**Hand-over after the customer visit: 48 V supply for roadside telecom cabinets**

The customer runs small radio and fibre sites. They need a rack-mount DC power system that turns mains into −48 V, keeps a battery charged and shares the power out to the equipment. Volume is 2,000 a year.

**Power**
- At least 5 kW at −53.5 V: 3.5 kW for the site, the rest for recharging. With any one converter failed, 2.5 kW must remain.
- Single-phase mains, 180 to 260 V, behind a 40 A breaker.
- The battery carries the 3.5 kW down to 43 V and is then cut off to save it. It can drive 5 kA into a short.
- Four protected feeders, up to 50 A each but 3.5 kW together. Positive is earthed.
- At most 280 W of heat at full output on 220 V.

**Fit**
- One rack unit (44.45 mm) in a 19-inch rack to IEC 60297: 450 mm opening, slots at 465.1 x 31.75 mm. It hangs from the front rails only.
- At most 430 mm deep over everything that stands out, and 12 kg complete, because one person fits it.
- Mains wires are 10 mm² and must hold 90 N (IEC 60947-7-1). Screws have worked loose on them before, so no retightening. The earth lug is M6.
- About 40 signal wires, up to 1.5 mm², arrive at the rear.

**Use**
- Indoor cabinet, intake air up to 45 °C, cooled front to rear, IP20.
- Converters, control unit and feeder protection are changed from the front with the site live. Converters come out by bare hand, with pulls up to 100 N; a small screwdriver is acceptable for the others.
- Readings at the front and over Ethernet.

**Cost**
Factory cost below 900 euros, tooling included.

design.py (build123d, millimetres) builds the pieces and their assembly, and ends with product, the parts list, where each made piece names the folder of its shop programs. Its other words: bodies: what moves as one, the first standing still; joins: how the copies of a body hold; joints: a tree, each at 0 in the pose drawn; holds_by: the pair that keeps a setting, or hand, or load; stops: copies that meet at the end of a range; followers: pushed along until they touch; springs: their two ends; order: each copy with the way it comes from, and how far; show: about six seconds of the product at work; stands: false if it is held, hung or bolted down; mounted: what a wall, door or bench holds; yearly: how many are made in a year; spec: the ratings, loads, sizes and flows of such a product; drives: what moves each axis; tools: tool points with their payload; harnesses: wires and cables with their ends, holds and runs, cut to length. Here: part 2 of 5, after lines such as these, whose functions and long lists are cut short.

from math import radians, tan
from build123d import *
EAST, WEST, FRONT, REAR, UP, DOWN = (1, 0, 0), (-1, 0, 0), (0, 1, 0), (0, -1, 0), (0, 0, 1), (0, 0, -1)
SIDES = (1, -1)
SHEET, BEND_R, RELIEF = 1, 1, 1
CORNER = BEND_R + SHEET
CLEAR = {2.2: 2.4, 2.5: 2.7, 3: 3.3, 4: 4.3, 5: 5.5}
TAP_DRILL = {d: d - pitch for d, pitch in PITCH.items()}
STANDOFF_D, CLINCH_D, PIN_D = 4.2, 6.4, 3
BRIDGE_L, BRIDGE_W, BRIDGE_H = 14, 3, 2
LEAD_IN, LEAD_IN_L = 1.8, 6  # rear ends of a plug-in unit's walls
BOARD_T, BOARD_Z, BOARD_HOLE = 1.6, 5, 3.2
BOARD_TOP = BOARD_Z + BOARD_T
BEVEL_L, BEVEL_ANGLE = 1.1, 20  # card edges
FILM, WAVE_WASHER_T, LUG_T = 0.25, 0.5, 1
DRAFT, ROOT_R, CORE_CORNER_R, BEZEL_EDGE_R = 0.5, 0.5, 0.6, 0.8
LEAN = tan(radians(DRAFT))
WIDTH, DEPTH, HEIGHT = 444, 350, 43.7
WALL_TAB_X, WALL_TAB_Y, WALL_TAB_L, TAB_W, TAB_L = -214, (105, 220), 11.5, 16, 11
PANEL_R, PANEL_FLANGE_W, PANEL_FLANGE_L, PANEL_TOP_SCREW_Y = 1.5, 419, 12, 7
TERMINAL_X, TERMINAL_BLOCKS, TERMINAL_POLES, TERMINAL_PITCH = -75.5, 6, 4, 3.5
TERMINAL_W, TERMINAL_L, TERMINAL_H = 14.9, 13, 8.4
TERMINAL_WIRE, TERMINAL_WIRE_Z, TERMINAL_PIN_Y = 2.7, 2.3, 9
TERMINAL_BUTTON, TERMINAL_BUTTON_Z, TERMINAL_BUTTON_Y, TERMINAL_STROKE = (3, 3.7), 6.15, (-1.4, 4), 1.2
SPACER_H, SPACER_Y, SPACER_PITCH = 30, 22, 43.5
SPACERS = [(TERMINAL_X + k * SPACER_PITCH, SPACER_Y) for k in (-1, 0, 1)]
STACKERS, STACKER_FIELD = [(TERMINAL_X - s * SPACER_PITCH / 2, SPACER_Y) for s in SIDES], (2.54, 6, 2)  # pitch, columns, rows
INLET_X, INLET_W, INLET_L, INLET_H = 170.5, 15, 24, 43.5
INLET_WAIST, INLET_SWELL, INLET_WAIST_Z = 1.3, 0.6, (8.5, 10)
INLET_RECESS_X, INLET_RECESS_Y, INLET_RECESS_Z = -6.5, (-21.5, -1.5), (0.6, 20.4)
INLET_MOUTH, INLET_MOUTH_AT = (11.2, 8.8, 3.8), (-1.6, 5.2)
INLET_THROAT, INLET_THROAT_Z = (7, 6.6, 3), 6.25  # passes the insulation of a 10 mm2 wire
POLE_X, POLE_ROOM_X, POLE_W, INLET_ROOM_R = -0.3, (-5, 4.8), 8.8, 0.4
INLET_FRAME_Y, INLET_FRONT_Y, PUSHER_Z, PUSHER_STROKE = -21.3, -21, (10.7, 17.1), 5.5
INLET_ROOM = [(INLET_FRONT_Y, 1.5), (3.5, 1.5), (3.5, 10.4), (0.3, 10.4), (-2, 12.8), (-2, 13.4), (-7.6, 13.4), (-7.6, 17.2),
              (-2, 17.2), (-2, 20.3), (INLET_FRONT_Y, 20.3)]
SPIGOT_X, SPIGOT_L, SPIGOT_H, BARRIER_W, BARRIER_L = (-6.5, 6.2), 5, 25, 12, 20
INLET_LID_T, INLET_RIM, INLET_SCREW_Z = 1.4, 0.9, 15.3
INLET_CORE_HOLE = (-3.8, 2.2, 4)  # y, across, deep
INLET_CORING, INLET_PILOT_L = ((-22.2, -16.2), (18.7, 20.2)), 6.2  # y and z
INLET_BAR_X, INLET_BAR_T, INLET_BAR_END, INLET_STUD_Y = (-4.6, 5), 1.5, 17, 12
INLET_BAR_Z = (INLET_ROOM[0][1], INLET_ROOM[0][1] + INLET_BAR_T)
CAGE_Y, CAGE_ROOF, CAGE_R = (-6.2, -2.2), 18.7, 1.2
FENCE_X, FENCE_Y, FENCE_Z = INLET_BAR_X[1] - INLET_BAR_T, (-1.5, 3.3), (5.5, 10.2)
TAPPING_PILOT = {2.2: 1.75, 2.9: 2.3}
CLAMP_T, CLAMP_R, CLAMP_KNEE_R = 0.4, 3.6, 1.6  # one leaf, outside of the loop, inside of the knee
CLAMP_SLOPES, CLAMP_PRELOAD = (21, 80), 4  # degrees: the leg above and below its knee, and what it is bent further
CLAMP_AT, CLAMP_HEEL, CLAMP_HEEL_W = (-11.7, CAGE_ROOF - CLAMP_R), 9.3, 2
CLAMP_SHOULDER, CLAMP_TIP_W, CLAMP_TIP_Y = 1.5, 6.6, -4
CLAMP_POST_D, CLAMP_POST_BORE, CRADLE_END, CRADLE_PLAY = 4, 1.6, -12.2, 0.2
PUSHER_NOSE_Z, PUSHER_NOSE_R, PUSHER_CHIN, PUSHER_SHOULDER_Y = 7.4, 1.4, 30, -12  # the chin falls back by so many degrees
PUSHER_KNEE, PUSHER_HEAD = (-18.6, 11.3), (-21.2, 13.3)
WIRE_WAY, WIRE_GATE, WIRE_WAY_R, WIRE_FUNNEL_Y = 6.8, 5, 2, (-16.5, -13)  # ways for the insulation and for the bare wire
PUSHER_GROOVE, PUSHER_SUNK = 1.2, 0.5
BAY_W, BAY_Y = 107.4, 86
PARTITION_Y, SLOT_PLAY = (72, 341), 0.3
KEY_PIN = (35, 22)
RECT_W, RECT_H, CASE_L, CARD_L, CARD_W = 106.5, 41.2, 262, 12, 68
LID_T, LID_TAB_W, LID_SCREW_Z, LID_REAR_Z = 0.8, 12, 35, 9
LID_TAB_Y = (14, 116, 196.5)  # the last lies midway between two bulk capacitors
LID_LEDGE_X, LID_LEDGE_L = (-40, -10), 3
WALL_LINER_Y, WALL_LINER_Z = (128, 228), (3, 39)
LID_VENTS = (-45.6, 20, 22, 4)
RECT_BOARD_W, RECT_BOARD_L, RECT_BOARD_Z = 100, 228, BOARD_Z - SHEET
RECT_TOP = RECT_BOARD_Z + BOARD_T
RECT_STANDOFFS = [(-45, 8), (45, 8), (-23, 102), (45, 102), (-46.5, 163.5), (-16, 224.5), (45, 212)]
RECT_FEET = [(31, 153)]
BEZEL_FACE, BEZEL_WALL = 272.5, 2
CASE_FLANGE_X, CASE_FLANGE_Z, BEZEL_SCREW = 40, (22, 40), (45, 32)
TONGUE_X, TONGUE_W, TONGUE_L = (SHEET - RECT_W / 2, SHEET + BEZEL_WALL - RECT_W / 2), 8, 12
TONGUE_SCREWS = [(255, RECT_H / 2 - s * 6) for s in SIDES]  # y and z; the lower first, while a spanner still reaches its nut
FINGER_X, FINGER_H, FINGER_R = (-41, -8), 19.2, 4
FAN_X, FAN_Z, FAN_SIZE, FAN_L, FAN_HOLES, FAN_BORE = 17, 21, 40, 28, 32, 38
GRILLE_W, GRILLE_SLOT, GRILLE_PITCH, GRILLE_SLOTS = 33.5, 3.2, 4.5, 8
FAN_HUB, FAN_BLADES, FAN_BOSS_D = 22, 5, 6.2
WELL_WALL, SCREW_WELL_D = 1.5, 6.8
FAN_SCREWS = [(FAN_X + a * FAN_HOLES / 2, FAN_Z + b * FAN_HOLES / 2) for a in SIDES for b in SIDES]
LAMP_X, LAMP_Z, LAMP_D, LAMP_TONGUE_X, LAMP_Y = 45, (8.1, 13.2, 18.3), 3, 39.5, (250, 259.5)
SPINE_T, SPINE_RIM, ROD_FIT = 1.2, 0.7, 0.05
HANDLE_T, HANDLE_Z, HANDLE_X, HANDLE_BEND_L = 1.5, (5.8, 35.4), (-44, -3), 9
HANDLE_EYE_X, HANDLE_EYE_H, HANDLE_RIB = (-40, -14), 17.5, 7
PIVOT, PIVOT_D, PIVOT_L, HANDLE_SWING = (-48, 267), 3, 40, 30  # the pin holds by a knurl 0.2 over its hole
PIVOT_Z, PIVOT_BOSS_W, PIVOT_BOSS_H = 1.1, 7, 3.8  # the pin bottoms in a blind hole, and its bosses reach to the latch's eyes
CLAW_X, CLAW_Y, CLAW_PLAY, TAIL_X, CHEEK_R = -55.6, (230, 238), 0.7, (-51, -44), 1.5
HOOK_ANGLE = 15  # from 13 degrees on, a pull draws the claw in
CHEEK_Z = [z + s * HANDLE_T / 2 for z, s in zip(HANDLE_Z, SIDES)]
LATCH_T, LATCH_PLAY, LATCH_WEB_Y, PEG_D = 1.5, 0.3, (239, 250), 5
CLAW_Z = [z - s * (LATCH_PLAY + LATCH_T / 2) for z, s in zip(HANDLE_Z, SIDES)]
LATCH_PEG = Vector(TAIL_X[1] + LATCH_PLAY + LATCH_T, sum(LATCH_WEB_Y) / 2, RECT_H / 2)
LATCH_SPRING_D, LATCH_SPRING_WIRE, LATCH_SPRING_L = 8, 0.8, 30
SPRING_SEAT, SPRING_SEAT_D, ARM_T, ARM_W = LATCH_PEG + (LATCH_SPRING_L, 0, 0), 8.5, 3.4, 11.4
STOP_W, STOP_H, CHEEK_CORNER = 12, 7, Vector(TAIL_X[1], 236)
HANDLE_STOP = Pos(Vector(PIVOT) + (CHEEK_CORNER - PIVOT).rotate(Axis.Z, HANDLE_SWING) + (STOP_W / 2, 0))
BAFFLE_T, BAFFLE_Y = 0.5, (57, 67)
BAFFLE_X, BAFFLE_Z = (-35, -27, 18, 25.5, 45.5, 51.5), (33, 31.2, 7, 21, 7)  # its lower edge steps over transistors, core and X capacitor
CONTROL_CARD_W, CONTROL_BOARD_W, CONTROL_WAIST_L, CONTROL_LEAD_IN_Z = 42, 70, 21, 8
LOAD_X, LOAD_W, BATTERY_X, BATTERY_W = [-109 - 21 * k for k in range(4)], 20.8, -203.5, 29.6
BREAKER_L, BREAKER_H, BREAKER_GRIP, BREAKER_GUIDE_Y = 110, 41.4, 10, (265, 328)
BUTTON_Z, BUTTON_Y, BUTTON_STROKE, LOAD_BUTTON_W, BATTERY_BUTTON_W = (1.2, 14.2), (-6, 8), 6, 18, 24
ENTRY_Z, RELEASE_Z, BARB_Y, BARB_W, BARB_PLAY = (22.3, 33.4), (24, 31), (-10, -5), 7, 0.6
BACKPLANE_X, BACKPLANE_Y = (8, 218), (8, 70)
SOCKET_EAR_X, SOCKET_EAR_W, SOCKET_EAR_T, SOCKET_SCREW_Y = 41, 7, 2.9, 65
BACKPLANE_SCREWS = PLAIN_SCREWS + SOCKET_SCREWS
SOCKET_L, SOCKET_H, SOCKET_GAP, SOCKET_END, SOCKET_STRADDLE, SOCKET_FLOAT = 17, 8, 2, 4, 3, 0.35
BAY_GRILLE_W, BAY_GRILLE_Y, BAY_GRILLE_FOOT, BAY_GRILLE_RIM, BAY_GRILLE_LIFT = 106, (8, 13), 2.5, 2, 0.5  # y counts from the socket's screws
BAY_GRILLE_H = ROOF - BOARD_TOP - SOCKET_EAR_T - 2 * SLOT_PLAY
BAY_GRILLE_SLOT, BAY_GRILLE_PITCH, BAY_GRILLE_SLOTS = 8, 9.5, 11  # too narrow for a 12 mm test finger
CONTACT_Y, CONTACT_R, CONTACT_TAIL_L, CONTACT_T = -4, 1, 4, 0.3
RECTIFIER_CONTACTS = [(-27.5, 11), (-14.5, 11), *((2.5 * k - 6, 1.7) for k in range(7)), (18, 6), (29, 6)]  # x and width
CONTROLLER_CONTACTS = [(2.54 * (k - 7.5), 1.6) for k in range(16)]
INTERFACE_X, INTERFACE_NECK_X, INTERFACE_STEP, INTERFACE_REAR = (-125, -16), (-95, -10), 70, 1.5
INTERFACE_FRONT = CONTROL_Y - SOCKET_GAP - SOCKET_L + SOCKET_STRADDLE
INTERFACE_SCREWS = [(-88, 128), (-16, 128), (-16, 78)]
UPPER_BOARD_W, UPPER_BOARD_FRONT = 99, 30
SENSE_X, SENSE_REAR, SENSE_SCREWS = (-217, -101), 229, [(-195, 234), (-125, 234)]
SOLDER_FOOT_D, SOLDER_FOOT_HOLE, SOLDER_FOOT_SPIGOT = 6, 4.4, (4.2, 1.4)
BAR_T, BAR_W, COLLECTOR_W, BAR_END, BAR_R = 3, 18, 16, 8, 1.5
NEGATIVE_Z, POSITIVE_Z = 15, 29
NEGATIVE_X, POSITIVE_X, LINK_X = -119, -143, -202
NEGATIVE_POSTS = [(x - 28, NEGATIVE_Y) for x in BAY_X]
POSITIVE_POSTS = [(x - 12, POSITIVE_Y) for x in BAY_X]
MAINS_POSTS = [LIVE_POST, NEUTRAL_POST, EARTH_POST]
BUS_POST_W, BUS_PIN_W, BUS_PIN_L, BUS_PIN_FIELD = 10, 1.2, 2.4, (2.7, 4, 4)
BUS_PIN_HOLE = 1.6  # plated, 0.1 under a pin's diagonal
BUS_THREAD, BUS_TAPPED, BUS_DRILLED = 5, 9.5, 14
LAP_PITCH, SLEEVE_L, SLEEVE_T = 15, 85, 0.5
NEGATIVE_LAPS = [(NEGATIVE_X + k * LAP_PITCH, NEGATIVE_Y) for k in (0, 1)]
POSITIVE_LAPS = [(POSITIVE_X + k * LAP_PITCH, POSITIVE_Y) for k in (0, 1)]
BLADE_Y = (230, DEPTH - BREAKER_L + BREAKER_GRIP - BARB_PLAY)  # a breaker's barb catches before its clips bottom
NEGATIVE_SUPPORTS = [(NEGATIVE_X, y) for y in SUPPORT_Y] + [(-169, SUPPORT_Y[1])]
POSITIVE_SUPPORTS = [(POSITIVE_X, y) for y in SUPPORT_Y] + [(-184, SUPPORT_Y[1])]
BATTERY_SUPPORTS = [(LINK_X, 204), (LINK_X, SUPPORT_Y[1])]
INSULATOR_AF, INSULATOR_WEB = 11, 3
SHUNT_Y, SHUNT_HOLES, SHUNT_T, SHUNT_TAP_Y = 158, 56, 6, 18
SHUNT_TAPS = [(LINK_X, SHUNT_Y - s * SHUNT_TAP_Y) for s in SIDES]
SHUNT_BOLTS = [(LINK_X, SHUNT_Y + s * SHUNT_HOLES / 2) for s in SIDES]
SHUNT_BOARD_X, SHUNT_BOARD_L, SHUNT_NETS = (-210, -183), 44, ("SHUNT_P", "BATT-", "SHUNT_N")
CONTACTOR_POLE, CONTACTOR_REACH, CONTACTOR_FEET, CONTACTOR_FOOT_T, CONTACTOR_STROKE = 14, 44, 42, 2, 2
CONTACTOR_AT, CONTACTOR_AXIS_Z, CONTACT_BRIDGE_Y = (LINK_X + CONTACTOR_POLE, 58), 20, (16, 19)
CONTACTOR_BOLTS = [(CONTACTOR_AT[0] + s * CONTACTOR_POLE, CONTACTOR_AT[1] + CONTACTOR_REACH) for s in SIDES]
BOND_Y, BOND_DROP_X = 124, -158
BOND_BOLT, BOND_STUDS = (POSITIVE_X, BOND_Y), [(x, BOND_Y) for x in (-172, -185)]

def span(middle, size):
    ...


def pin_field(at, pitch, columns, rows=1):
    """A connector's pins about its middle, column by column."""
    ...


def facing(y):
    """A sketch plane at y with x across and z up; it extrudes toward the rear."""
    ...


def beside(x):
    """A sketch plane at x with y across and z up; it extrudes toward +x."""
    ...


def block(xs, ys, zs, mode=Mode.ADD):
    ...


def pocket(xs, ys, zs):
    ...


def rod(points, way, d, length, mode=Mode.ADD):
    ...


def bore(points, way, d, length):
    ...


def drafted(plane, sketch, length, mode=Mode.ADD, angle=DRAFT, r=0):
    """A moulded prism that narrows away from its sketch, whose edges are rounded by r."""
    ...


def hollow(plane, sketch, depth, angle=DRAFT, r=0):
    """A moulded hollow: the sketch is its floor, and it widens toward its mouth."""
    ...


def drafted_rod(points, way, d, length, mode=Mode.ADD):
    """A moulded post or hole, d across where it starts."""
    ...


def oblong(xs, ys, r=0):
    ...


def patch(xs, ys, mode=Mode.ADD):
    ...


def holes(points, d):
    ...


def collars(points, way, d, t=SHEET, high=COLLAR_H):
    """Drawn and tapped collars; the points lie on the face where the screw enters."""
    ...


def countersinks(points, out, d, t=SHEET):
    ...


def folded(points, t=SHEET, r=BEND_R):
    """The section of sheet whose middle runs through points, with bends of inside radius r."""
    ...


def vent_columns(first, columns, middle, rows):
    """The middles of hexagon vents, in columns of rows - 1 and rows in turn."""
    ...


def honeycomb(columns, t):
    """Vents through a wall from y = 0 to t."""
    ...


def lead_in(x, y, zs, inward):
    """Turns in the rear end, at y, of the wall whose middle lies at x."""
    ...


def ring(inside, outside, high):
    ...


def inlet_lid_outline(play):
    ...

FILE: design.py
def make_inlet_housing():
    """Two spring-clamp poles back to back, filled from the +x side."""
    half, top, (low, high), (floor, lid) = INLET_W / 2, INLET_H / 2, INLET_WAIST_Z, POLE_ROOM_X
    way = span(sum(PUSHER_Z) / 2, PUSHER_Z[1] - PUSHER_Z[0] + SLOT_PLAY)
    with BuildSketch() as cradle:  # guides the pusher, and backs the spring's loop when the wire is pulled
        patch((-INLET_L, CRADLE_END), (way[1], top))
        holes([CLAMP_AT], 2 * (CLAMP_R + CRADLE_PLAY))
    with BuildSketch() as room:
        Polygon(*INLET_ROOM, align=None)
        fillet([corner for corner in room.vertices() if corner.Y > INLET_BAR_Z[1]], INLET_ROOM_R)
        add(cradle.sketch, mode=Mode.SUBTRACT)
        holes([CLAMP_AT], CLAMP_POST_D)
    with BuildPart() as housing:
        with BuildSketch(facing(0)):
            Polygon((half - INLET_WAIST, 0), (half - INLET_WAIST, low), (half, high), (half, top),
                    (-half, top - INLET_W * LEAN), (-half, high), (-half - INLET_SWELL, low), (-half - INLET_SWELL, 0), align=None)
        extrude(amount=INLET_L)
        drafted(facing(0), oblong(SPIGOT_X, span(0, SPIGOT_H)), -SPIGOT_L)
        split(bisect_by=Plane.XY)
        pocket((-INLET_W, INLET_RECESS_X), INLET_RECESS_Y, INLET_RECESS_Z)
        drafted_rod([(INLET_RECESS_X, INLET_CORE_HOLE[0], INLET_SCREW_Z)], EAST, *INLET_CORE_HOLE[1:], Mode.SUBTRACT)
        # The pole's room with the post for the spring's loop, the ways for the bar and its cage, the lid's seat
        hollow(beside(floor), room.sketch, lid - floor)
        hollow(beside(floor), oblong(*INLET_CORING, CORE_CORNER_R), lid - floor, r=ROOT_R)
        drafted_rod([(lid, *CLAMP_AT)], WEST, CLAMP_POST_BORE, lid - floor, Mode.SUBTRACT)
        boss_back, boss_foot = INLET_ROOM[4]
        pocket((POLE_X + FENCE_X - SLOT_PLAY, lid), (CLAMP_AT[0] + CLAMP_R, boss_back), (boss_foot, CAGE_ROOF))
        # A rib across from the bar's fence keeps the strands under the spring, and stops the pusher
        block((floor, POLE_X - FENCE_X), (PUSHER_SHOULDER_Y + PUSHER_STROKE, SPIGOT_L - INLET_RIM), (INLET_BAR_Z[1], SPIGOT_H / 2 - INLET_RIM))
        hollow(beside(floor), oblong((0, SPIGOT_L), INLET_BAR_Z), half - floor)
        hollow(beside(lid), inlet_lid_outline(0), half - lid)
        # Wire funnel, pusher's way, pilot for the screw
        with BuildSketch(facing(-INLET_L)), Locations(INLET_MOUTH_AT):
            RectangleRounded(*INLET_MOUTH)
        with BuildSketch(facing(INLET_FRONT_Y)), Locations((POLE_X, INLET_THROAT_Z)):
            RectangleRounded(*INLET_THROAT)
        loft(mode=Mode.SUBTRACT)
        hollow(facing(INLET_FRONT_Y), oblong(POLE_ROOM_X, way), INLET_L + INLET_FRONT_Y)
        bore([(0, 0, INLET_SCREW_Z)], REAR, TAPPING_PILOT[2.2], INLET_PILOT_L)
        mirror(about=Plane.XY)
        barrier = oblong(span(POLE_X, BARRIER_W), span(0, 2 * INLET_BAR_Z[0] - SLOT_PLAY))
        drafted(facing(SPIGOT_L), barrier, SPIGOT_L - BARRIER_L)
    return housing.part


def make_inlet_lid():
    with BuildPart() as lid:
        extrude(beside(POLE_ROOM_X[1]) * inlet_lid_outline(0.05), INLET_LID_T)
    return lid.part


def make_inlet_bar():
    """Folded up into a cage whose roof takes the spring's heel, so that the contact force stays in metal."""
    t, (edge, outside), root = INLET_BAR_T, INLET_BAR_X, FENCE_X - CAGE_R
    sole, wall, roof = INLET_BAR_Z[0] + t / 2, outside - t / 2, CAGE_ROOF + t / 2
    with BuildPart() as bar:
        extrude(facing(FENCE_Y[1]) * folded([(0, sole), (wall, sole), (wall, roof), (edge, roof)], t, CAGE_R), FENCE_Y[1] - CAGE_Y[0], REAR)
        pocket(INLET_BAR_X, (CAGE_Y[1], FENCE_Y[1]), (FENCE_Z[1], INLET_H))
        pocket(INLET_BAR_X, (CAGE_Y[0], FENCE_Y[0]), (0, FENCE_Z[0]))  # the floor stays flat where the pusher's skid runs
        with BuildSketch(Plane.XY.offset(INLET_BAR_Z[0])):
            patch(INLET_BAR_X, (INLET_FRONT_Y, INLET_BAR_END))
            patch((root, outside), (FENCE_Y[0] - t, FENCE_Y[1] + t), Mode.SUBTRACT)
            holes([(0, INLET_STUD_Y)], 4)
        extrude(amount=t)
    return bar.part


def make_live_inlet_bar():
    other_hand = make_inlet_bar()
    with BuildPart() as bar:
        mirror(other_hand, about=Plane.YZ)
    return bar.part


def clamp_leg(depth):
    """The clamp spring's leg, so deep behind its face: where it leaves the loop, the corner of its knee, and its tip."""
    upper, lower = (Vector(1, 0).rotate(Axis.Z, -slope) for slope in CLAMP_SLOPES)
    root = Vector(CLAMP_AT) + upper.rotate(Axis.Z, 90) * (depth - CLAMP_R)
    tip = Vector(CLAMP_TIP_Y, INLET_BAR_Z[1]) + lower.rotate(Axis.Z, 90) * depth
    return root, Vector(Axis(root, upper).intersect(Axis(tip, lower))), tip


def pusher_nose():
    """The middle of the round nose, which lies against the leg below its knee."""
    _, knee, tip = clamp_leg(-PUSHER_NOSE_R)
    return tip + (knee - tip) * ((PUSHER_NOSE_Z - tip.Y) / (knee.Y - tip.Y))


def clamp_leaf(k):
    """The k-th of three nested leaves of spring-hard strip. Together they close on the bar with 14 N
    and press 4 to 10 mm2, stripped 18 long, with 37 to 50 N; 70 N on the pusher opens them to 4.8, at 0.7% of strain.
    Below the knee the leg is then still 47 degrees steep, and drives the pusher back against a friction of up to 0.4."""
    (y, z), depth, half = CLAMP_AT, (k + 0.5) * CLAMP_T, CLAMP_TIP_W / 2
    root, knee, tip = clamp_leg(depth)
    with BuildPart() as leaf:
        with BuildSketch(beside(0)):
            with BuildLine():
                Line((y + CLAMP_HEEL, CAGE_ROOF - depth), (y, CAGE_ROOF - depth))
                ThreePointArc((y, CAGE_ROOF - depth), (y - CLAMP_R + depth, z), root)
                FilletPolyline(root, knee, tip, radius=CLAMP_KNEE_R + depth)
            trace(line_width=CLAMP_T)
        extrude(amount=POLE_W / 2, both=True)
        # Heel and leg are narrowed, to enter the cage and to share the loop's bending
        with BuildSketch(Plane.XY.offset(CAGE_ROOF - depth)):
            Polygon((POLE_W / 2, y), (POLE_W, y), (POLE_W, y + CLAMP_HEEL), (CLAMP_HEEL_W / 2, y + CLAMP_HEEL),
                    (half, y + CLAMP_SHOULDER), align=None)
            mirror(about=Plane.YZ)
        extrude(amount=CLAMP_T, both=True, mode=Mode.SUBTRACT)
        with BuildSketch(Plane((0, root.X, root.Y), EAST, (0, root.Y - knee.Y, knee.X - root.X)).offset(CLAMP_T)):
            Polygon((half, CLAMP_SHOULDER), (POLE_W / 2, 0), (POLE_W, 0), (POLE_W, INLET_L), (half, INLET_L), align=None)
            mirror(about=Plane.YZ)
        extrude(amount=-z, mode=Mode.SUBTRACT)
    return leaf.part


def make_inlet_spring():
    return clamp_leaf(0)


def make_middle_leaf():
    return clamp_leaf(1)


def make_inner_leaf():
    return clamp_leaf(2)


def wire_way():
    """The arched tunnel under the pusher; its funnel stops the insulation."""
    sole = INLET_BAR_Z[1]
    with BuildPart() as way:
        for y, size in zip((-INLET_L, *WIRE_FUNNEL_Y, 0), (WIRE_WAY, WIRE_WAY, WIRE_GATE, WIRE_GATE)):
            with BuildSketch(facing(y)) as arch:
                Trapezoid(size + 2 * sole * LEAN, sole + size, 90 - DRAFT, align=(Align.CENTER, Align.MIN))
                fillet(arch.vertices().group_by(Axis.Y)[-1], WIRE_WAY_R)
        loft(ruled=True)
    return way.part


def make_inlet_pusher():
    """Two skids ride on the bar and stop it both ways. They narrow to enter the cage, where their round nose lifts the spring."""
    (low, high), face, sole, nose = PUSHER_Z, PUSHER_SUNK - INLET_L, INLET_BAR_Z[1], pusher_nose()
    chin = nose + Vector(PUSHER_NOSE_R, 0).rotate(Axis.Z, -PUSHER_CHIN)
    brow, toe = nose + (0, PUSHER_NOSE_R), (chin.X - (chin.Y - sole) * tan(radians(PUSHER_CHIN)), sole)
    with BuildSketch() as outline:
        with BuildLine():
            Polyline(brow, PUSHER_KNEE, PUSHER_HEAD, (PUSHER_HEAD[0], high), (face, high), (face, low), (INLET_FRONT_Y, low),
                     (INLET_FRONT_Y, sole), toe, chin)
            RadiusArc(chin, brow, -PUSHER_NOSE_R)
        make_face()
        patch((face, face + PUSHER_GROOVE), span((low + high) / 2, PUSHER_GROOVE), Mode.SUBTRACT)  # for a screwdriver
    with BuildPart() as pusher:
        drafted(beside(0), outline.sketch, POLE_W / 2)
        hollow(beside(CLAMP_TIP_W / 2), oblong((PUSHER_SHOULDER_Y, 0), (0, high)), POLE_W / 2)
        mirror(about=Plane.YZ)
        add(wire_way(), mode=Mode.SUBTRACT)
    return pusher.part


# Boards in the chassis

TERMINAL_BLOCK_X = [TERMINAL_X + (k - (TERMINAL_BLOCKS - 1) / 2) * TERMINAL_W for k in range(TERMINAL_BLOCKS)]
TERMINAL_POLE_X = [(k - (TERMINAL_POLES - 1) / 2) * TERMINAL_PITCH for k in range(TERMINAL_POLES)]
TERMINAL_PINS = [(x + dx, TERMINAL_PIN_Y) for x in TERMINAL_BLOCK_X for dx in TERMINAL_POLE_X]
STACKER_PINS = [pin for at in STACKERS for pin in pin_field(at, *STACKER_FIELD)]
TERMINAL_HOLE, HEADER_HOLE = 1.3, 1.1
SIGNAL_HOLES = [(TERMINAL_PINS, TERMINAL_HOLE), (STACKER_PINS, HEADER_HOLE)]


def post_pins(*posts):
    """Twelve round the rim of each post."""
    return [(x + u, y + v) for x, y in posts for u, v in pin_field((0, 0), *BUS_PIN_FIELD) if max(abs(u), abs(v)) > BUS_PIN_FIELD[0]]


def flat(areas, drills, t, r=1):
    """A flat piece: rectangles joined, corners rounded, and holes as (points, diameter)."""
    with BuildPart() as plate:
        with BuildSketch() as outline:
            for xs, ys in areas:
                patch(xs, ys)
            fillet(outline.vertices(), r)
            for points, d in drills:
                holes(points, d)
        extrude(amount=t)
    return plate.part


def card(board, edge_y):
    """A board whose plug-in edge is bevelled on both faces."""
    inward, land = BEVEL_L if edge_y < board.center().Y else -BEVEL_L, BEVEL_L * tan(radians(BEVEL_ANGLE))
    with BuildPart() as bevelled:
        add(board)
        with BuildSketch(beside(0)):
            for z, rise in ((0, land), (BOARD_T, -land)):
                Polygon((edge_y, z), (edge_y + inward, z), (edge_y, z + rise), align=None)
        extrude(amount=WIDTH, both=True, mode=Mode.SUBTRACT)
    return bevelled.part


def make_backplane():
    return flat([(BACKPLANE_X, BACKPLANE_Y)],
                [(BACKPLANE_SCREWS, BOARD_HOLE), (post_pins(*NEGATIVE_POSTS, *POSITIVE_POSTS, *MAINS_POSTS), BUS_PIN_HOLE)], BOARD_T)


def make_backplane_liner():
    (left, right), (rear, front) = BACKPLANE_X, BACKPLANE_Y
    return flat([((left - 2, right), (rear - 3, front + 1))], [(BACKPLANE_SCREWS, STANDOFF_D + 0.8)], FILM)


def make_cover_liner():
    """Over the mains lugs and the surge protector."""
    return flat([(BACKPLANE_X, (PANEL_FLANGE_L + RELIEF, BACKPLANE_Y[1]))], [], FILM)


def make_interface_board():
    return flat([(INTERFACE_X, (INTERFACE_REAR, INTERFACE_STEP)), (INTERFACE_NECK_X, (INTERFACE_STEP, INTERFACE_FRONT))],
                [(INTERFACE_SCREWS + SPACERS, BOARD_HOLE), *SIGNAL_HOLES], BOARD_T)


def make_terminal_board():
    return flat([(span(TERMINAL_X, UPPER_BOARD_W), (INTERFACE_REAR, UPPER_BOARD_FRONT))], [(SPACERS, BOARD_HOLE), *SIGNAL_HOLES], BOARD_T)


def make_sense_board():
    """Its front edge enters the breakers and reads their auxiliary contacts."""
    return card(flat([(SENSE_X, (SENSE_REAR, BLADE_Y[1]))], [(SENSE_SCREWS, SOLDER_FOOT_HOLE)], BOARD_T), BLADE_Y[1])


def make_solder_foot():
    """Screwed from below, so that the sense board follows the breakers and their post out at the front while the bars stay."""
    with BuildPart() as foot:
        rod([(0, 0)], DOWN, SOLDER_FOOT_D, BOARD_Z - SHEET)
        rod([(0, 0)], UP, *SOLDER_FOOT_SPIGOT)
        Hole(3 / 2)
    return foot.part


def edge_socket(card_w, contacts):
    """Straddles a board's edge. Its mouth is at y = 0, the card's underside at z = 0."""
    with BuildPart() as socket:
        block(span(0, card_w + 2 * SOCKET_END), (-SOCKET_L, 0), span(BOARD_T / 2, SOCKET_H - 2 * FILM))
        pocket(span(0, card_w + 2 * SOCKET_END), (-SOCKET_L, SOCKET_STRADDLE - SOCKET_L), (0, BOARD_T))
        pocket(span(0, card_w + 2 * SLOT_PLAY), (SOCKET_GAP - CARD_L - 0.5, 0), span(BOARD_T / 2, BOARD_T + 2 * SOCKET_FLOAT))
        with BuildSketch(facing(0)), Locations((0, BOARD_T / 2)):
            Rectangle(card_w + 3, BOARD_T + 2.4)
        extrude(amount=1.5, taper=40, mode=Mode.SUBTRACT)
        for x, width in contacts:  # their crowns bear on the card, their tails are soldered to the board
            with BuildSketch(beside(x)):
                for face, s in ((BOARD_T, 1), (0, -1)):
                    with Locations((CONTACT_Y, face + s * CONTACT_R)):
                        Circle(CONTACT_R)
                    patch((SOCKET_STRADDLE - SOCKET_L - CONTACT_TAIL_L, -SOCKET_L), (face, face + s * CONTACT_T))
            extrude(amount=width / 2 - SLOT_PLAY, both=True)
    return socket.part


def make_rectifier_socket():
    """Its ears are screwed down through the backplane, so the tray takes the push and pull, and not the solder."""
    screw_y = SOCKET_SCREW_Y - BAY_Y + SOCKET_GAP
    with BuildPart() as socket:
        add(edge_socket(CARD_W, RECTIFIER_CONTACTS))
        with BuildSketch(Plane.XY.offset(BOARD_T)):
            for s in SIDES:
                patch(span(s * SOCKET_EAR_X, SOCKET_EAR_W), (screw_y - SOCKET_EAR_W / 2, -SOCKET_L / 2))
                holes([(s * SOCKET_EAR_X, screw_y)], BOARD_HOLE)
        extrude(amount=SOCKET_EAR_T)
    return socket.part


def make_bay_grille():
    """Stands on a socket's ears, under its screws, and keeps a hand in the empty bay from the mains lugs."""
    (rear, front), low, high = BAY_GRILLE_Y, BAY_GRILLE_FOOT, BAY_GRILLE_H - BAY_GRILLE_RIM
    with BuildPart() as grille:
        block(span(0, BAY_GRILLE_W), BAY_GRILLE_Y, (0, BAY_GRILLE_H))
        with BuildSketch(facing(front)):
            with Locations((0, (low + high) / 2)), GridLocations(BAY_GRILLE_PITCH, 0, BAY_GRILLE_SLOTS, 1):
                Rectangle(BAY_GRILLE_SLOT, high - low)
        extrude(amount=front - rear, taper=DRAFT, mode=Mode.SUBTRACT)
        for s in SIDES:
            block(span(s * SOCKET_EAR_X, SOCKET_EAR_W), (-SOCKET_EAR_W / 2, rear), (0, low))
        pocket(span(0, CARD_W + 2 * SOCKET_END + 2 * SLOT_PLAY), (-SOCKET_EAR_W, front), (0, BAY_GRILLE_LIFT))  # clears the socket's back
        bore([(s * SOCKET_EAR_X, 0) for s in SIDES], UP, CLEAR[3], low)
    return grille.part


def make_controller_socket():
    return edge_socket(CONTROL_CARD_W, CONTROLLER_CONTACTS)


def make_terminal_block():
    with BuildPart() as terminal:
        block(span(0, TERMINAL_W - 0.1), (0, TERMINAL_L), (0, TERMINAL_H))
        with BuildSketch(facing(0)), Locations(*((x, TERMINAL_WIRE_Z) for x in TERMINAL_POLE_X)):
            RectangleRounded(TERMINAL_WIRE, TERMINAL_WIRE, 0.6)
        extrude(amount=-TERMINAL_PIN_Y, mode=Mode.SUBTRACT)
        with BuildSketch(facing(0)), Locations(*((x, TERMINAL_BUTTON_Z) for x in TERMINAL_POLE_X)):
            Rectangle(*(size + 0.1 for size in TERMINAL_BUTTON))
        extrude(amount=-TERMINAL_BUTTON_Y[1] - TERMINAL_STROKE, mode=Mode.SUBTRACT)
        rod([(x, TERMINAL_PIN_Y) for x in TERMINAL_POLE_X], DOWN, 1, 3)
    return terminal.part


def make_terminal_button():
    (w, h), face = TERMINAL_BUTTON, TERMINAL_BUTTON_Y[0]
    with BuildPart() as button:
        block(span(0, w), TERMINAL_BUTTON_Y, span(0, h))
        with BuildSketch(facing(face)):
            Circle(0.8)
        extrude(amount=-0.3, taper=60, mode=Mode.SUBTRACT)
    return button.part


def make_board_stacker():
    with BuildPart() as stacker:
        for zs in ((0, 8.5), (SPACER_H - 2.5, SPACER_H)):
            block(span(0, 15.2), span(0, 5), zs)
        with BuildSketch(Plane.XY.offset(SPACER_H / 2)), Locations(*pin_field((0, 0), *STACKER_FIELD)):
            Rectangle(0.64, 0.64)
        extrude(amount=SPACER_H / 2 + BOARD_T + 1, both=True)
    return stacker.part


def make_board_spacer():
    with BuildPart() as spacer:
        with BuildSketch():
            RegularPolygon(5 / 2, 6, major_radius=False)
        extrude(amount=SPACER_H)
        rod([(0, 0)], DOWN, 3, 6)
        bore([(0, 0, SPACER_H)], DOWN, 3, 7)
    return spacer.part


# Busbars and the battery branch

def bus_post(bar_z):
    """Pressed into the backplane by square pins, which take the screw's 3 N m with at most 65 N each; a collector bar or a lug lies on its top."""
    high = bar_z + BAR_T - BOARD_TOP
    with BuildPart() as post:
        block(span(0, BUS_POST_W), span(0, BUS_POST_W), (0, high))
        with BuildSketch(), Locations(*post_pins((0, 0))):
            Rectangle(BUS_PIN_W, BUS_PIN_W)
        extrude(amount=-BUS_PIN_L)
        bore([(0, 0, high)], DOWN, BUS_THREAD, BUS_TAPPED)
        bore([(0, 0, high)], DOWN, TAP_DRILL[BUS_THREAD], BUS_DRILLED)
    return post.part


def make_short_post():
    return bus_post(NEGATIVE_Z)


def make_tall_post():
    return bus_post(POSITIVE_Z)


def collector(bolts):
    xs, ys = zip(*bolts)
    return flat([((min(xs) - BAR_END, max(xs) + BAR_END), span(ys[0], COLLECTOR_W))], [(bolts, CLEAR[5])], BAR_T, BAR_R)


def make_negative_collector():
    return collector(NEGATIVE_LAPS + NEGATIVE_POSTS)


def make_positive_collector():
    return collector(POSITIVE_LAPS + POSITIVE_POSTS)


def make_bar_sleeve():
    with BuildPart() as sleeve:
        with BuildSketch(beside(0)), Locations((0, BAR_T / 2)):
            RectangleRounded(COLLECTOR_W + 2 * SLEEVE_T, BAR_T + 2 * SLEEVE_T, SLEEVE_T)
            Rectangle(COLLECTOR_W, BAR_T, mode=Mode.SUBTRACT)
        extrude(amount=SLEEVE_L / 2, both=True)
    return sleeve.part


def make_link_bar():
    return flat([(span(LINK_X, BAR_W), (CONTACTOR_BOLTS[1][1] - BAR_END, SHUNT_BOLTS[1][1] + BAR_END))],
                [(CONTACTOR_BOLTS[1:], CLEAR[5]), (SHUNT_BOLTS[1:], CLINCH_D)], BAR_T, BAR_R)


def distribution_areas(laps, supports, blade_end):
    """A foot under the collector, a leg to the front, the blade for the breakers and its ear."""
    (x, y), (ear_x, ear_y) = laps[0], supports[-1]
    return [((x, laps[1][0] + BAR_END), span(y, COLLECTOR_W)), (span(x, BAR_W), (y - COLLECTOR_W / 2, BLADE_Y[1])),
            ((blade_end, LOAD_X[0] + BAR_END), BLADE_Y), (span(ear_x, INSULATOR_AF + 1), (ear_y - BAR_END, BLADE_Y[1]))]


def make_negative_bar():
    x, y = CONTACTOR_BOLTS[0]
    return flat(distribution_areas(NEGATIVE_LAPS, NEGATIVE_SUPPORTS, LOAD_X[-1] - BAR_END) + [((x - BAR_END, NEGATIVE_X), span(y, COLLECTOR_W))],
                [([(x, y)], CLEAR[5]), (NEGATIVE_LAPS, CLINCH_D), (NEGATIVE_SUPPORTS, CLEAR[4])], BAR_T, BAR_R)


def make_positive_bar():
    return flat(distribution_areas(POSITIVE_LAPS, POSITIVE_SUPPORTS, LINK_X - BAR_W / 2),
                [(POSITIVE_LAPS + [BOND_BOLT], CLINCH_D), (POSITIVE_SUPPORTS, CLEAR[4])], BAR_T, BAR_R)


def make_battery_bar():
    return flat([(span(LINK_X, BAR_W), (SHUNT_BOLTS[0][1] - BAR_END, BLADE_Y[1]))],
                [(SHUNT_BOLTS[:1], CLINCH_D), (BATTERY_SUPPORTS, CLEAR[4])], BAR_T, BAR_R)


def make_earth_link():
    """Earths the positive bar with the collectors' own section, on two studs in the floor."""
    top, foot = POSITIVE_Z + 1.5 * BAR_T, SHEET + BAR_T / 2
    way = [(POSITIVE_X + BAR_END, top), (BOND_DROP_X, top), (BOND_DROP_X, foot), (BOND_STUDS[-1][0] - BAR_END, foot)]
    with BuildPart() as link:
        extrude(facing(BOND_Y) * folded(way, BAR_T, BAR_T), COLLECTOR_W / 2, both=True)
        bore([BOND_BOLT, *BOND_STUDS], UP, CLEAR[5], HEIGHT)
    return link.part


def insulator(bar_z):
    """A hexagon pillar with an insert at each end and a web between them."""
    high = bar_z - SHEET
    with BuildPart() as pillar:
        with BuildSketch():
            RegularPolygon(INSULATOR_AF / 2, 6, major_radius=False, rotation=30)
        extrude(amount=high, taper=DRAFT)
        for z, way, thread in ((0, UP, 3), (high, DOWN, 4)):
            drafted_rod([(0, 0, z)], way, thread + 1, (high - INSULATOR_WEB) / 2, Mode.SUBTRACT)
    return pillar.part


def make_low_insulator():
    return insulator(NEGATIVE_Z)


def make_high_insulator():
    return insulator(POSITIVE_Z)


def make_shunt():
    """Two manganin leaves between brass blocks, each block tapped for a sense wire."""
    with BuildPart() as shunt:
        block(span(0, BAR_W), (SHUNT_TAP_Y - 4, SHUNT_HOLES / 2 + BAR_END), (0, SHUNT_T))
        for z in (SHUNT_T / 4, 3 * SHUNT_T / 4):
            block(span(0, BAR_W - 2), (0, SHUNT_TAP_Y), span(z, 2))
        bore([(0, SHUNT_TAP_Y)], UP, 3, SHUNT_T)
        bore([(0, SHUNT_HOLES / 2)], UP, CLEAR[5], SHUNT_T)
        mirror(about=Plane.XZ)
    return shunt.part


def make_shunt_board():
    """Lies on the shunt's taps and fuses each wire where it starts."""
    return flat([(SHUNT_BOARD_X, span(SHUNT_Y, SHUNT_BOARD_L))], [(SHUNT_TAPS, BOARD_HOLE)], BOARD_T)


def make_contactor():
    """Coil in its yoke behind, open contact chamber in front, two flat terminals."""
    axis, (back, face) = CONTACTOR_AXIS_Z, CONTACT_BRIDGE_Y
    with BuildPart() as case:
        block(span(0, 44), span(0, 68), (0, CONTACTOR_FOOT_T))
        block(span(0, 12), span(0, 2 * CONTACTOR_FEET + 12), (0, CONTACTOR_FOOT_T))
        bore([(0, s * CONTACTOR_FEET) for s in SIDES], UP, CLEAR[4], CONTACTOR_FOOT_T)
        block(span(0, 40), (-34, -31), (0, 36))
        for s in SIDES:
            block((s * 17, s * 20), (-34, 10), span(axis, 24))
        rod([(0, -31, axis)], FRONT, 32, 41)
        block(span(0, 44), (10, 34), (0, 36))
        pocket(span(0, 39), (back, 29), (axis - 8, 36))
        rod([(s * CONTACTOR_POLE, face + CONTACTOR_STROKE, axis) for s in SIDES], FRONT, 8, 8)
        bore([(0, back, axis)], REAR, 8.1, 31)
        for s in SIDES:
            block(span(s * CONTACTOR_POLE, 13), (34, CONTACTOR_REACH + BAR_END), (NEGATIVE_Z - SHEET - 7, NEGATIVE_Z - SHEET))
        bore([(s * CONTACTOR_POLE, CONTACTOR_REACH, NEGATIVE_Z - SHEET) for s in SIDES], DOWN, 5, 7)
    return case.part


def make_contactor_armature():
    with BuildPart() as armature:
        block(span(0, 2 * CONTACTOR_POLE + 8), CONTACT_BRIDGE_Y, span(CONTACTOR_AXIS_Z, 14))
        rod([(0, CONTACT_BRIDGE_Y[0], CONTACTOR_AXIS_Z)], REAR, 8, 30)
    return armature.part


def breaker(w, button_w, entry, entry_x):
    """A plug-in DC breaker, about the middle of its lower front edge."""
    with BuildPart() as case:
        block(span(0, w), (-BREAKER_L, 0), (0, BREAKER_H))
        chamfer(case.edges().filter_by(Axis.Z), 0.6)
        # Wire entries, positive above negative, each with its release hole
        with BuildSketch(facing(0)):
            with Locations((-entry_x, ENTRY_Z[1]), (entry_x, ENTRY_Z[0])):
                RectangleRounded(*entry)
            with Locations((entry_x, RELEASE_Z[1]), (-entry_x, RELEASE_Z[0])):
                RectangleRounded(4.4, 4.4, 0.8)
        extrude(amount=16, mode=Mode.SUBTRACT)
        pocket(span(0, button_w + 0.2), (BUTTON_Y[0] - BUTTON_STROKE, 0), (BUTTON_Z[0] - 0.1, BUTTON_Z[1] + 0.1))
        # Clips for both bars and the sense board, the guide groove, and the barb that holds it in the cover
        for z, t in ((BOARD_Z, BOARD_T), (NEGATIVE_Z, BAR_T), (POSITIVE_Z, BAR_T)):
            pocket(span(0, w), (-BREAKER_L, BREAKER_GRIP - BREAKER_L), (z - SHEET, z - SHEET + t))
        pocket(span(0, BRIDGE_W + 0.4), (-BREAKER_L, -14), (0, BRIDGE_H + 0.3))
        pocket(span(0, BARB_W + 2), (-32, -1), (BREAKER_H - 2.4, BREAKER_H))
        with BuildSketch(beside(0)):
            patch((-32, -2), (BREAKER_H - 1, BREAKER_H))
            Polygon((BARB_Y[0], BREAKER_H), (BARB_Y[1], BREAKER_H), (BARB_Y[1], BREAKER_H + 1.3), align=None)
        extrude(amount=BARB_W / 2, both=True)
    return case.part


def breaker_button(w):
    """Pushed to close, pulled to open; the window shows the contacts' position."""
    with BuildPart() as button:
        block(span(0, w), BUTTON_Y, BUTTON_Z)
        chamfer(button.edges().group_by(Axis.Y)[-1], 0.8)
        with BuildSketch(facing(BUTTON_Y[1])), Locations((0, sum(BUTTON_Z) / 2)):
            Rectangle(8.5, 7.5)
        extrude(amount=2, taper=35, mode=Mode.SUBTRACT)
    return button.part


def make_load_breaker():
    return breaker(LOAD_W, LOAD_BUTTON_W, (9, 9, 4.4), 4.6)


def make_battery_breaker():
    return breaker(BATTERY_W, BATTERY_BUTTON_W, (11.5, 10, 3), 6.6)


def make_load_button():
    return breaker_button(LOAD_BUTTON_W)


def make_battery_button():
    return breaker_button(BATTERY_BUTTON_W)


# Rectifier: case, front and latch

def handle_stop(z, t, rise):
    """A tab lanced from the sheet whose middle is at z; a cheek of the open handle meets its edge."""
    with Locations(HANDLE_STOP):
        pocket(span(0, STOP_W), span(0, STOP_H), span(z, t))
        block(span(0, STOP_W), span(-STOP_H / 2, t), (z - rise * t / 2, z + rise * STOP_H))


def make_rectifier_case():
    skin, half = SHEET / 2, RECT_W / 2
    wall, notch, (low, high) = half - skin, CORNER + RELIEF, CASE_FLANGE_Z
    with BuildPart() as case:
        extrude(facing(CASE_L) * folded([(-wall, RECT_H), (-wall, skin), (wall, skin), (wall, RECT_H)]), CASE_L, REAR)
        pocket(span(wall, SHEET), (CASE_L - notch, CASE_L), (low - RELIEF, RECT_H))
        pocket(span(half, 2 * notch), (CASE_L - notch, CASE_L), (0, notch))
        flange = folded([(wall, CASE_L - TAB_L), (wall, CASE_L - skin), (CASE_FLANGE_X, CASE_L - skin)])
        extrude(Plane.XY.offset(low) * flange, high - low, UP)
        collars([(BEZEL_SCREW[0], CASE_L, BEZEL_SCREW[1])], REAR, 3)
        for s in SIDES:
            lead_in(s * wall, 0, (notch, RECT_H), -s)
            countersinks([(s * half, y, LID_SCREW_Z) for y in LID_TAB_Y], (s, 0, 0), 3)
        countersinks([(-half, *at) for at in TONGUE_SCREWS], WEST, 3)
        for z in CLAW_Z:
            pocket(span(-wall, SHEET), (CLAW_Y[0], CLAW_Y[1] + 1), span(z, LATCH_T + 1))
        bore(RECT_STANDOFFS, UP, STANDOFF_D, SHEET)
        countersinks(RECT_FEET, DOWN, 3)
        handle_stop(SHEET / 2, SHEET, 1)
    return case.part

def make_rectifier_lid():
    half, top, corner = RECT_W / 2 - SHEET, RECT_H - LID_T / 2, BEND_R + LID_T
    wall, grille = half - LID_T / 2, half - LEAD_IN - SLOT_PLAY
    with BuildPart() as lid:
        with BuildSketch(Plane.XY.offset(RECT_H - LID_T)):
            patch((-grille, grille), (corner, LID_TAB_Y[0]))
            patch((-half, half), (LID_TAB_Y[0], CASE_L))
            patch(span(FAN_X, FAN_SIZE + 1), (CASE_L - FAN_L - 3, CASE_L), Mode.SUBTRACT)
            with Locations(*((s * half, y) for s in SIDES for y in LID_TAB_Y)):
                Rectangle(2 * (corner + RELIEF), LID_TAB_W + 2 * RELIEF, mode=Mode.SUBTRACT)
        extrude(amount=LID_T)
        tabs = folded([(-wall, LID_SCREW_Z - 5), (-wall, top), (wall, top), (wall, LID_SCREW_Z - 5)], LID_T)
        for y in LID_TAB_Y:
            extrude(facing(y + LID_TAB_W / 2) * tabs, LID_TAB_W, REAR)
        for s in SIDES:
            collars([(s * half, y, LID_SCREW_Z) for y in LID_TAB_Y], (-s, 0, 0), 3, LID_T)
        rear = folded([(LID_T / 2, LID_REAR_Z), (LID_T / 2, top), (2 * corner, top)], LID_T)
        extrude(beside(0) * rear, grille, both=True)
        honeycomb(vent_columns(*LID_VENTS), LID_T)
        pocket(span(KEY_PIN[0], PIN_D + 1), (0, KEY_PIN[1] + PIN_D), (RECT_H - 5, RECT_H))  # way for the bay's key pin
        handle_stop(top, LID_T, -1)
    return lid.part


def make_floor_liner():
    return flat([(span(0, RECT_BOARD_W + 2), (1, RECT_BOARD_L + 1))], [(RECT_STANDOFFS, STANDOFF_D + 0.8), (RECT_FEET, SOLDER_FOOT_D + 0.8)], FILM)


def make_lid_liner():
    return flat([(span(0, RECT_BOARD_W - 2), (KEY_PIN[1] + 2 * PIN_D, RECT_BOARD_L))], [], FILM)


def make_wall_liner():
    """Between the bulk capacitors and the case's wall, notched for the lid's tab."""
    (rear, front), notch = WALL_LINER_Y, span(LID_TAB_Y[-1], LID_TAB_W + 2 * RELIEF)
    return flat([(WALL_LINER_Y, (WALL_LINER_Z[0], LID_SCREW_Z - 6)), ((rear, notch[0]), WALL_LINER_Z), ((notch[1], front), WALL_LINER_Z)], [], FILM)


def make_air_baffle():
    """Shuts the easy ways over transformer and filter, so that over a quarter of the air goes along the output sink's fins."""
    top = RECT_H - LID_T - FILM - BAFFLE_T / 2
    with BuildPart() as baffle:
        flap = folded([(BAFFLE_Y[0], min(BAFFLE_Z)), (BAFFLE_Y[0], top), (BAFFLE_Y[1], top)], BAFFLE_T)
        extrude(beside(BAFFLE_X[0]) * flap, BAFFLE_X[-1] - BAFFLE_X[0], EAST)
        for left, right, z in zip(BAFFLE_X, BAFFLE_X[1:], BAFFLE_Z):
            pocket((left, right), span(BAFFLE_Y[0], BAFFLE_T), (0, z))
    return baffle.part


def rectifier_bezel_moulding():
    """A cup with the fan's grille and duct, a finger well behind the handle, and a seat for the latch spring."""
    deep, back = BEZEL_FACE - CASE_L, BEZEL_FACE - BEZEL_WALL
    with BuildSketch() as rim, Locations((0, RECT_H / 2)):
        RectangleRounded(RECT_W, RECT_H, CORNER)
    with BuildSketch() as wells:
        add(oblong(FINGER_X, span(RECT_H / 2, FINGER_H), FINGER_R))
        with Locations(BEZEL_SCREW):
            Circle(SCREW_WELL_D / 2)
    with BuildSketch() as duct, Locations((FAN_X, FAN_Z)):  # two walls from boss to boss; the rim closes it above and below
        with GridLocations(FAN_HOLES + FAN_BOSS_D - WELL_WALL, 0, 2, 1):
            Rectangle(WELL_WALL, FAN_HOLES)
        with GridLocations(FAN_HOLES, FAN_HOLES, 2, 2):
            Circle(FAN_BOSS_D / 2)
    with BuildSketch() as tongues:  # bolted to the case's wall, they take the handle's pull in shear
        for _, z in TONGUE_SCREWS:
            patch(TONGUE_X, span(z, TONGUE_W))
    with BuildSketch() as inside:
        patch(span(0, RECT_W - 2 * BEZEL_WALL), (BEZEL_WALL, RECT_H - BEZEL_WALL))
        offset(wells.sketch, WELL_WALL, mode=Mode.SUBTRACT)
        offset(tongues.sketch, SLOT_PLAY, mode=Mode.SUBTRACT)
        add(duct.sketch, mode=Mode.SUBTRACT)
        offset(amount=-CORE_CORNER_R)
        offset(amount=CORE_CORNER_R)
    with BuildPart() as bezel:
        drafted(facing(CASE_L), rim.sketch, -deep)
        for well in wells.faces():
            hollow(facing(CASE_L + BEZEL_WALL), well, BEZEL_WALL - deep, r=ROOT_R)
        fillet(bezel.edges().group_by(Axis.Y)[-1], BEZEL_EDGE_R)
        for room in inside.faces():
            hollow(facing(back), room, deep - BEZEL_WALL, 2 * DRAFT, ROOT_R)
        drafted_rod([(x, CASE_L, z) for x, z in FAN_SCREWS], FRONT, TAPPING_PILOT[2.9] + 0.1, deep - BEZEL_WALL, Mode.SUBTRACT)
        bore([(BEZEL_SCREW[0], CASE_L, BEZEL_SCREW[1])], FRONT, CLEAR[3], BEZEL_WALL)
        for tongue in tongues.faces():
            drafted(facing(CASE_L), tongue, TONGUE_L)
        bore([(TONGUE_X[0], *at) for at in TONGUE_SCREWS], EAST, CLEAR[3], BEZEL_WALL)
        # A ledge under the lid's front edge, and an arm with a seat for the spring
        drafted(facing(CASE_L), oblong(LID_LEDGE_X, (RECT_H - BEZEL_WALL + SLOT_PLAY / 2, RECT_H - LID_T)), LID_LEDGE_L)
        drafted(facing(CASE_L), oblong(span(SPRING_SEAT.X, ARM_T), span(SPRING_SEAT.Z, ARM_W)), CASE_L - SPRING_SEAT.Y + ARM_W / 2)
        bore([SPRING_SEAT], WEST, SPRING_SEAT_D, ARM_T)
        # Through the face: grille, lamps and the slots for the handle's cheeks
        with BuildSketch(facing(BEZEL_FACE)):
            with Locations((FAN_X, FAN_Z)):
                with GridLocations(0, GRILLE_PITCH, 1, GRILLE_SLOTS):
                    Rectangle(GRILLE_W, GRILLE_SLOT)
                Circle(FAN_BORE / 2, mode=Mode.INTERSECT)
                Rectangle(GRILLE_PITCH - GRILLE_SLOT, FAN_SIZE, mode=Mode.SUBTRACT)
            with Locations(*((LAMP_X, z) for z in LAMP_Z)):
                Circle(LAMP_D / 2)
            for z, s in zip(HANDLE_Z, SIDES):
                patch((BEZEL_WALL - RECT_W / 2, HANDLE_X[0] + HANDLE_BEND_L + 2), span(z + s * HANDLE_T, 2 * HANDLE_T + 0.4))
        extrude(amount=BEZEL_WALL + ROOT_R, mode=Mode.SUBTRACT)
        for z, s in zip((0, RECT_H), SIDES):
            boss = oblong(span(PIVOT[0], PIVOT_BOSS_W), (z + s * PIVOT_Z, z + s * PIVOT_BOSS_H))
            drafted(facing(back), boss, back - PIVOT[1] + PIVOT_BOSS_W / 2)
    return bezel.part


def make_rectifier_bezel():
    moulding = rectifier_bezel_moulding()
    with BuildPart() as bezel:
        add(moulding)
        bore([(*PIVOT, PIVOT_Z)], UP, PIVOT_D, RECT_H)
    return bezel.part


def tail_end(inner):
    """The end of a cheek, slanted so that it lies square to the stop when the handle is open."""
    land = inner - (CHEEK_CORNER.Y - CLAW_Y[0]) * tan(radians(HANDLE_SWING))
    return [(TAIL_X[0], CLAW_Y[0]), (land, CLAW_Y[0]), (inner, CHEEK_CORNER.Y)]


def make_handle():
    """A channel with a finger eye; its two cheeks run back into the case, where they bear on the latch's web."""
    (px, py), (heel, tip), (outer, inner) = PIVOT, HANDLE_X, TAIL_X
    web, toe = BEZEL_FACE + HANDLE_RIB - HANDLE_T / 2, heel + HANDLE_BEND_L
    crooks = [(heel, py + 3), (inner, py - 7)]
    cheek = [(heel, BEZEL_FACE), crooks[0], (px - 1, py + 3), (outer, py + 1), *tail_end(inner), crooks[1], (toe, py + 1), (toe, BEZEL_FACE)]
    with BuildPart() as handle:
        for z in CHEEK_Z:
            with BuildSketch(Plane.XY.offset(z)) as side:
                Polygon(*cheek, align=None)
                fillet([side.vertices().sort_by_distance(crook)[0] for crook in crooks], CHEEK_R)
            extrude(amount=HANDLE_T / 2, both=True)
        yoke = folded([(BEZEL_FACE, CHEEK_Z[0]), (web, CHEEK_Z[0]), (web, CHEEK_Z[1]), (BEZEL_FACE, CHEEK_Z[1])], HANDLE_T, HANDLE_T)
        extrude(beside(heel) * yoke, tip - heel, EAST)
        with BuildSketch(facing(web)) as eye:
            patch(HANDLE_EYE_X, span(RECT_H / 2, HANDLE_EYE_H))
            fillet(eye.vertices(), FINGER_R)
        extrude(amount=HANDLE_T, both=True, mode=Mode.SUBTRACT)
        bore([PIVOT], UP, PIVOT_D + 0.2, RECT_H)
    return handle.part


def make_latch():
    """Two claws on the handle's pin. The handle draws them in, but they give way alone when the rectifier is pushed home by it."""
    outer, eye_r, web = TAIL_X[0], PIVOT[0] - TAIL_X[0], LATCH_PEG.X - LATCH_T / 2
    inner, hook = PIVOT[0] + eye_r, CLAW_Y[1] - (outer - CLAW_X) * tan(radians(HOOK_ANGLE))
    with BuildPart() as latch:
        for z in CLAW_Z:
            with BuildSketch(Plane.XY.offset(z)):
                Polygon((outer, PIVOT[1]), (outer, hook), (CLAW_X, CLAW_Y[1]), (CLAW_X, CLAW_Y[1] - LATCH_T), *tail_end(inner),
                        (inner, PIVOT[1]), align=None)
                with Locations(PIVOT):
                    Circle(eye_r)
                holes([PIVOT], PIVOT_D + 0.2)
            extrude(amount=LATCH_T / 2, both=True)
        yoke = folded([(outer, CLAW_Z[0]), (web, CLAW_Z[0]), (web, CLAW_Z[1]), (outer, CLAW_Z[1])], LATCH_T)
        extrude(facing(LATCH_WEB_Y[1]) * yoke, LATCH_WEB_Y[1] - LATCH_WEB_Y[0], REAR)
        bore([LATCH_PEG], WEST, PEG_D, LATCH_T)
    return latch.part


def make_latch_spring():
    return ring(LATCH_SPRING_D - 2 * LATCH_SPRING_WIRE, LATCH_SPRING_D, LATCH_SPRING_L)


def light_guide(offsets, d, behind, play=ROD_FIT):
    """Three rods along y in a row along x, on a spine whose front lies against the bezel at y = 0.
    The middle rod locates it; the outer ones have play in their holes."""
    with BuildPart() as guide:
        block((min(offsets) - d / 2 - SPINE_RIM, max(offsets) + d / 2 + SPINE_RIM), (-SPINE_T, 0), span(0, d + 2 * SPINE_RIM))
        for x, room in zip(offsets, (play, ROD_FIT, play)):
            rod([(x, 0, 0)], FRONT, d - room, BEZEL_WALL)
        with BuildSketch(facing(0)), Locations(*((x, 0) for x in offsets)):
            Circle(d / 2)
        extrude(amount=behind, taper=2 * DRAFT)
    return guide.part


def make_rectifier_light_guide():
    return light_guide(LAMP_Z, LAMP_D, BEZEL_FACE - BEZEL_WALL - CASE_L)


def make_lamp_stack():
    with BuildPart() as lamps:
        block(span(0, 4.6), (LAMP_Y[0], LAMP_Y[1] - 2), (RECT_TOP, LAMP_Z[-1] + 2.5))
        rod([(0, LAMP_Y[1] - 2, z) for z in LAMP_Z], FRONT, LAMP_D, 2)
        fillet(lamps.edges().group_by(Axis.Y)[-1], 1.2)
    return lamps.part
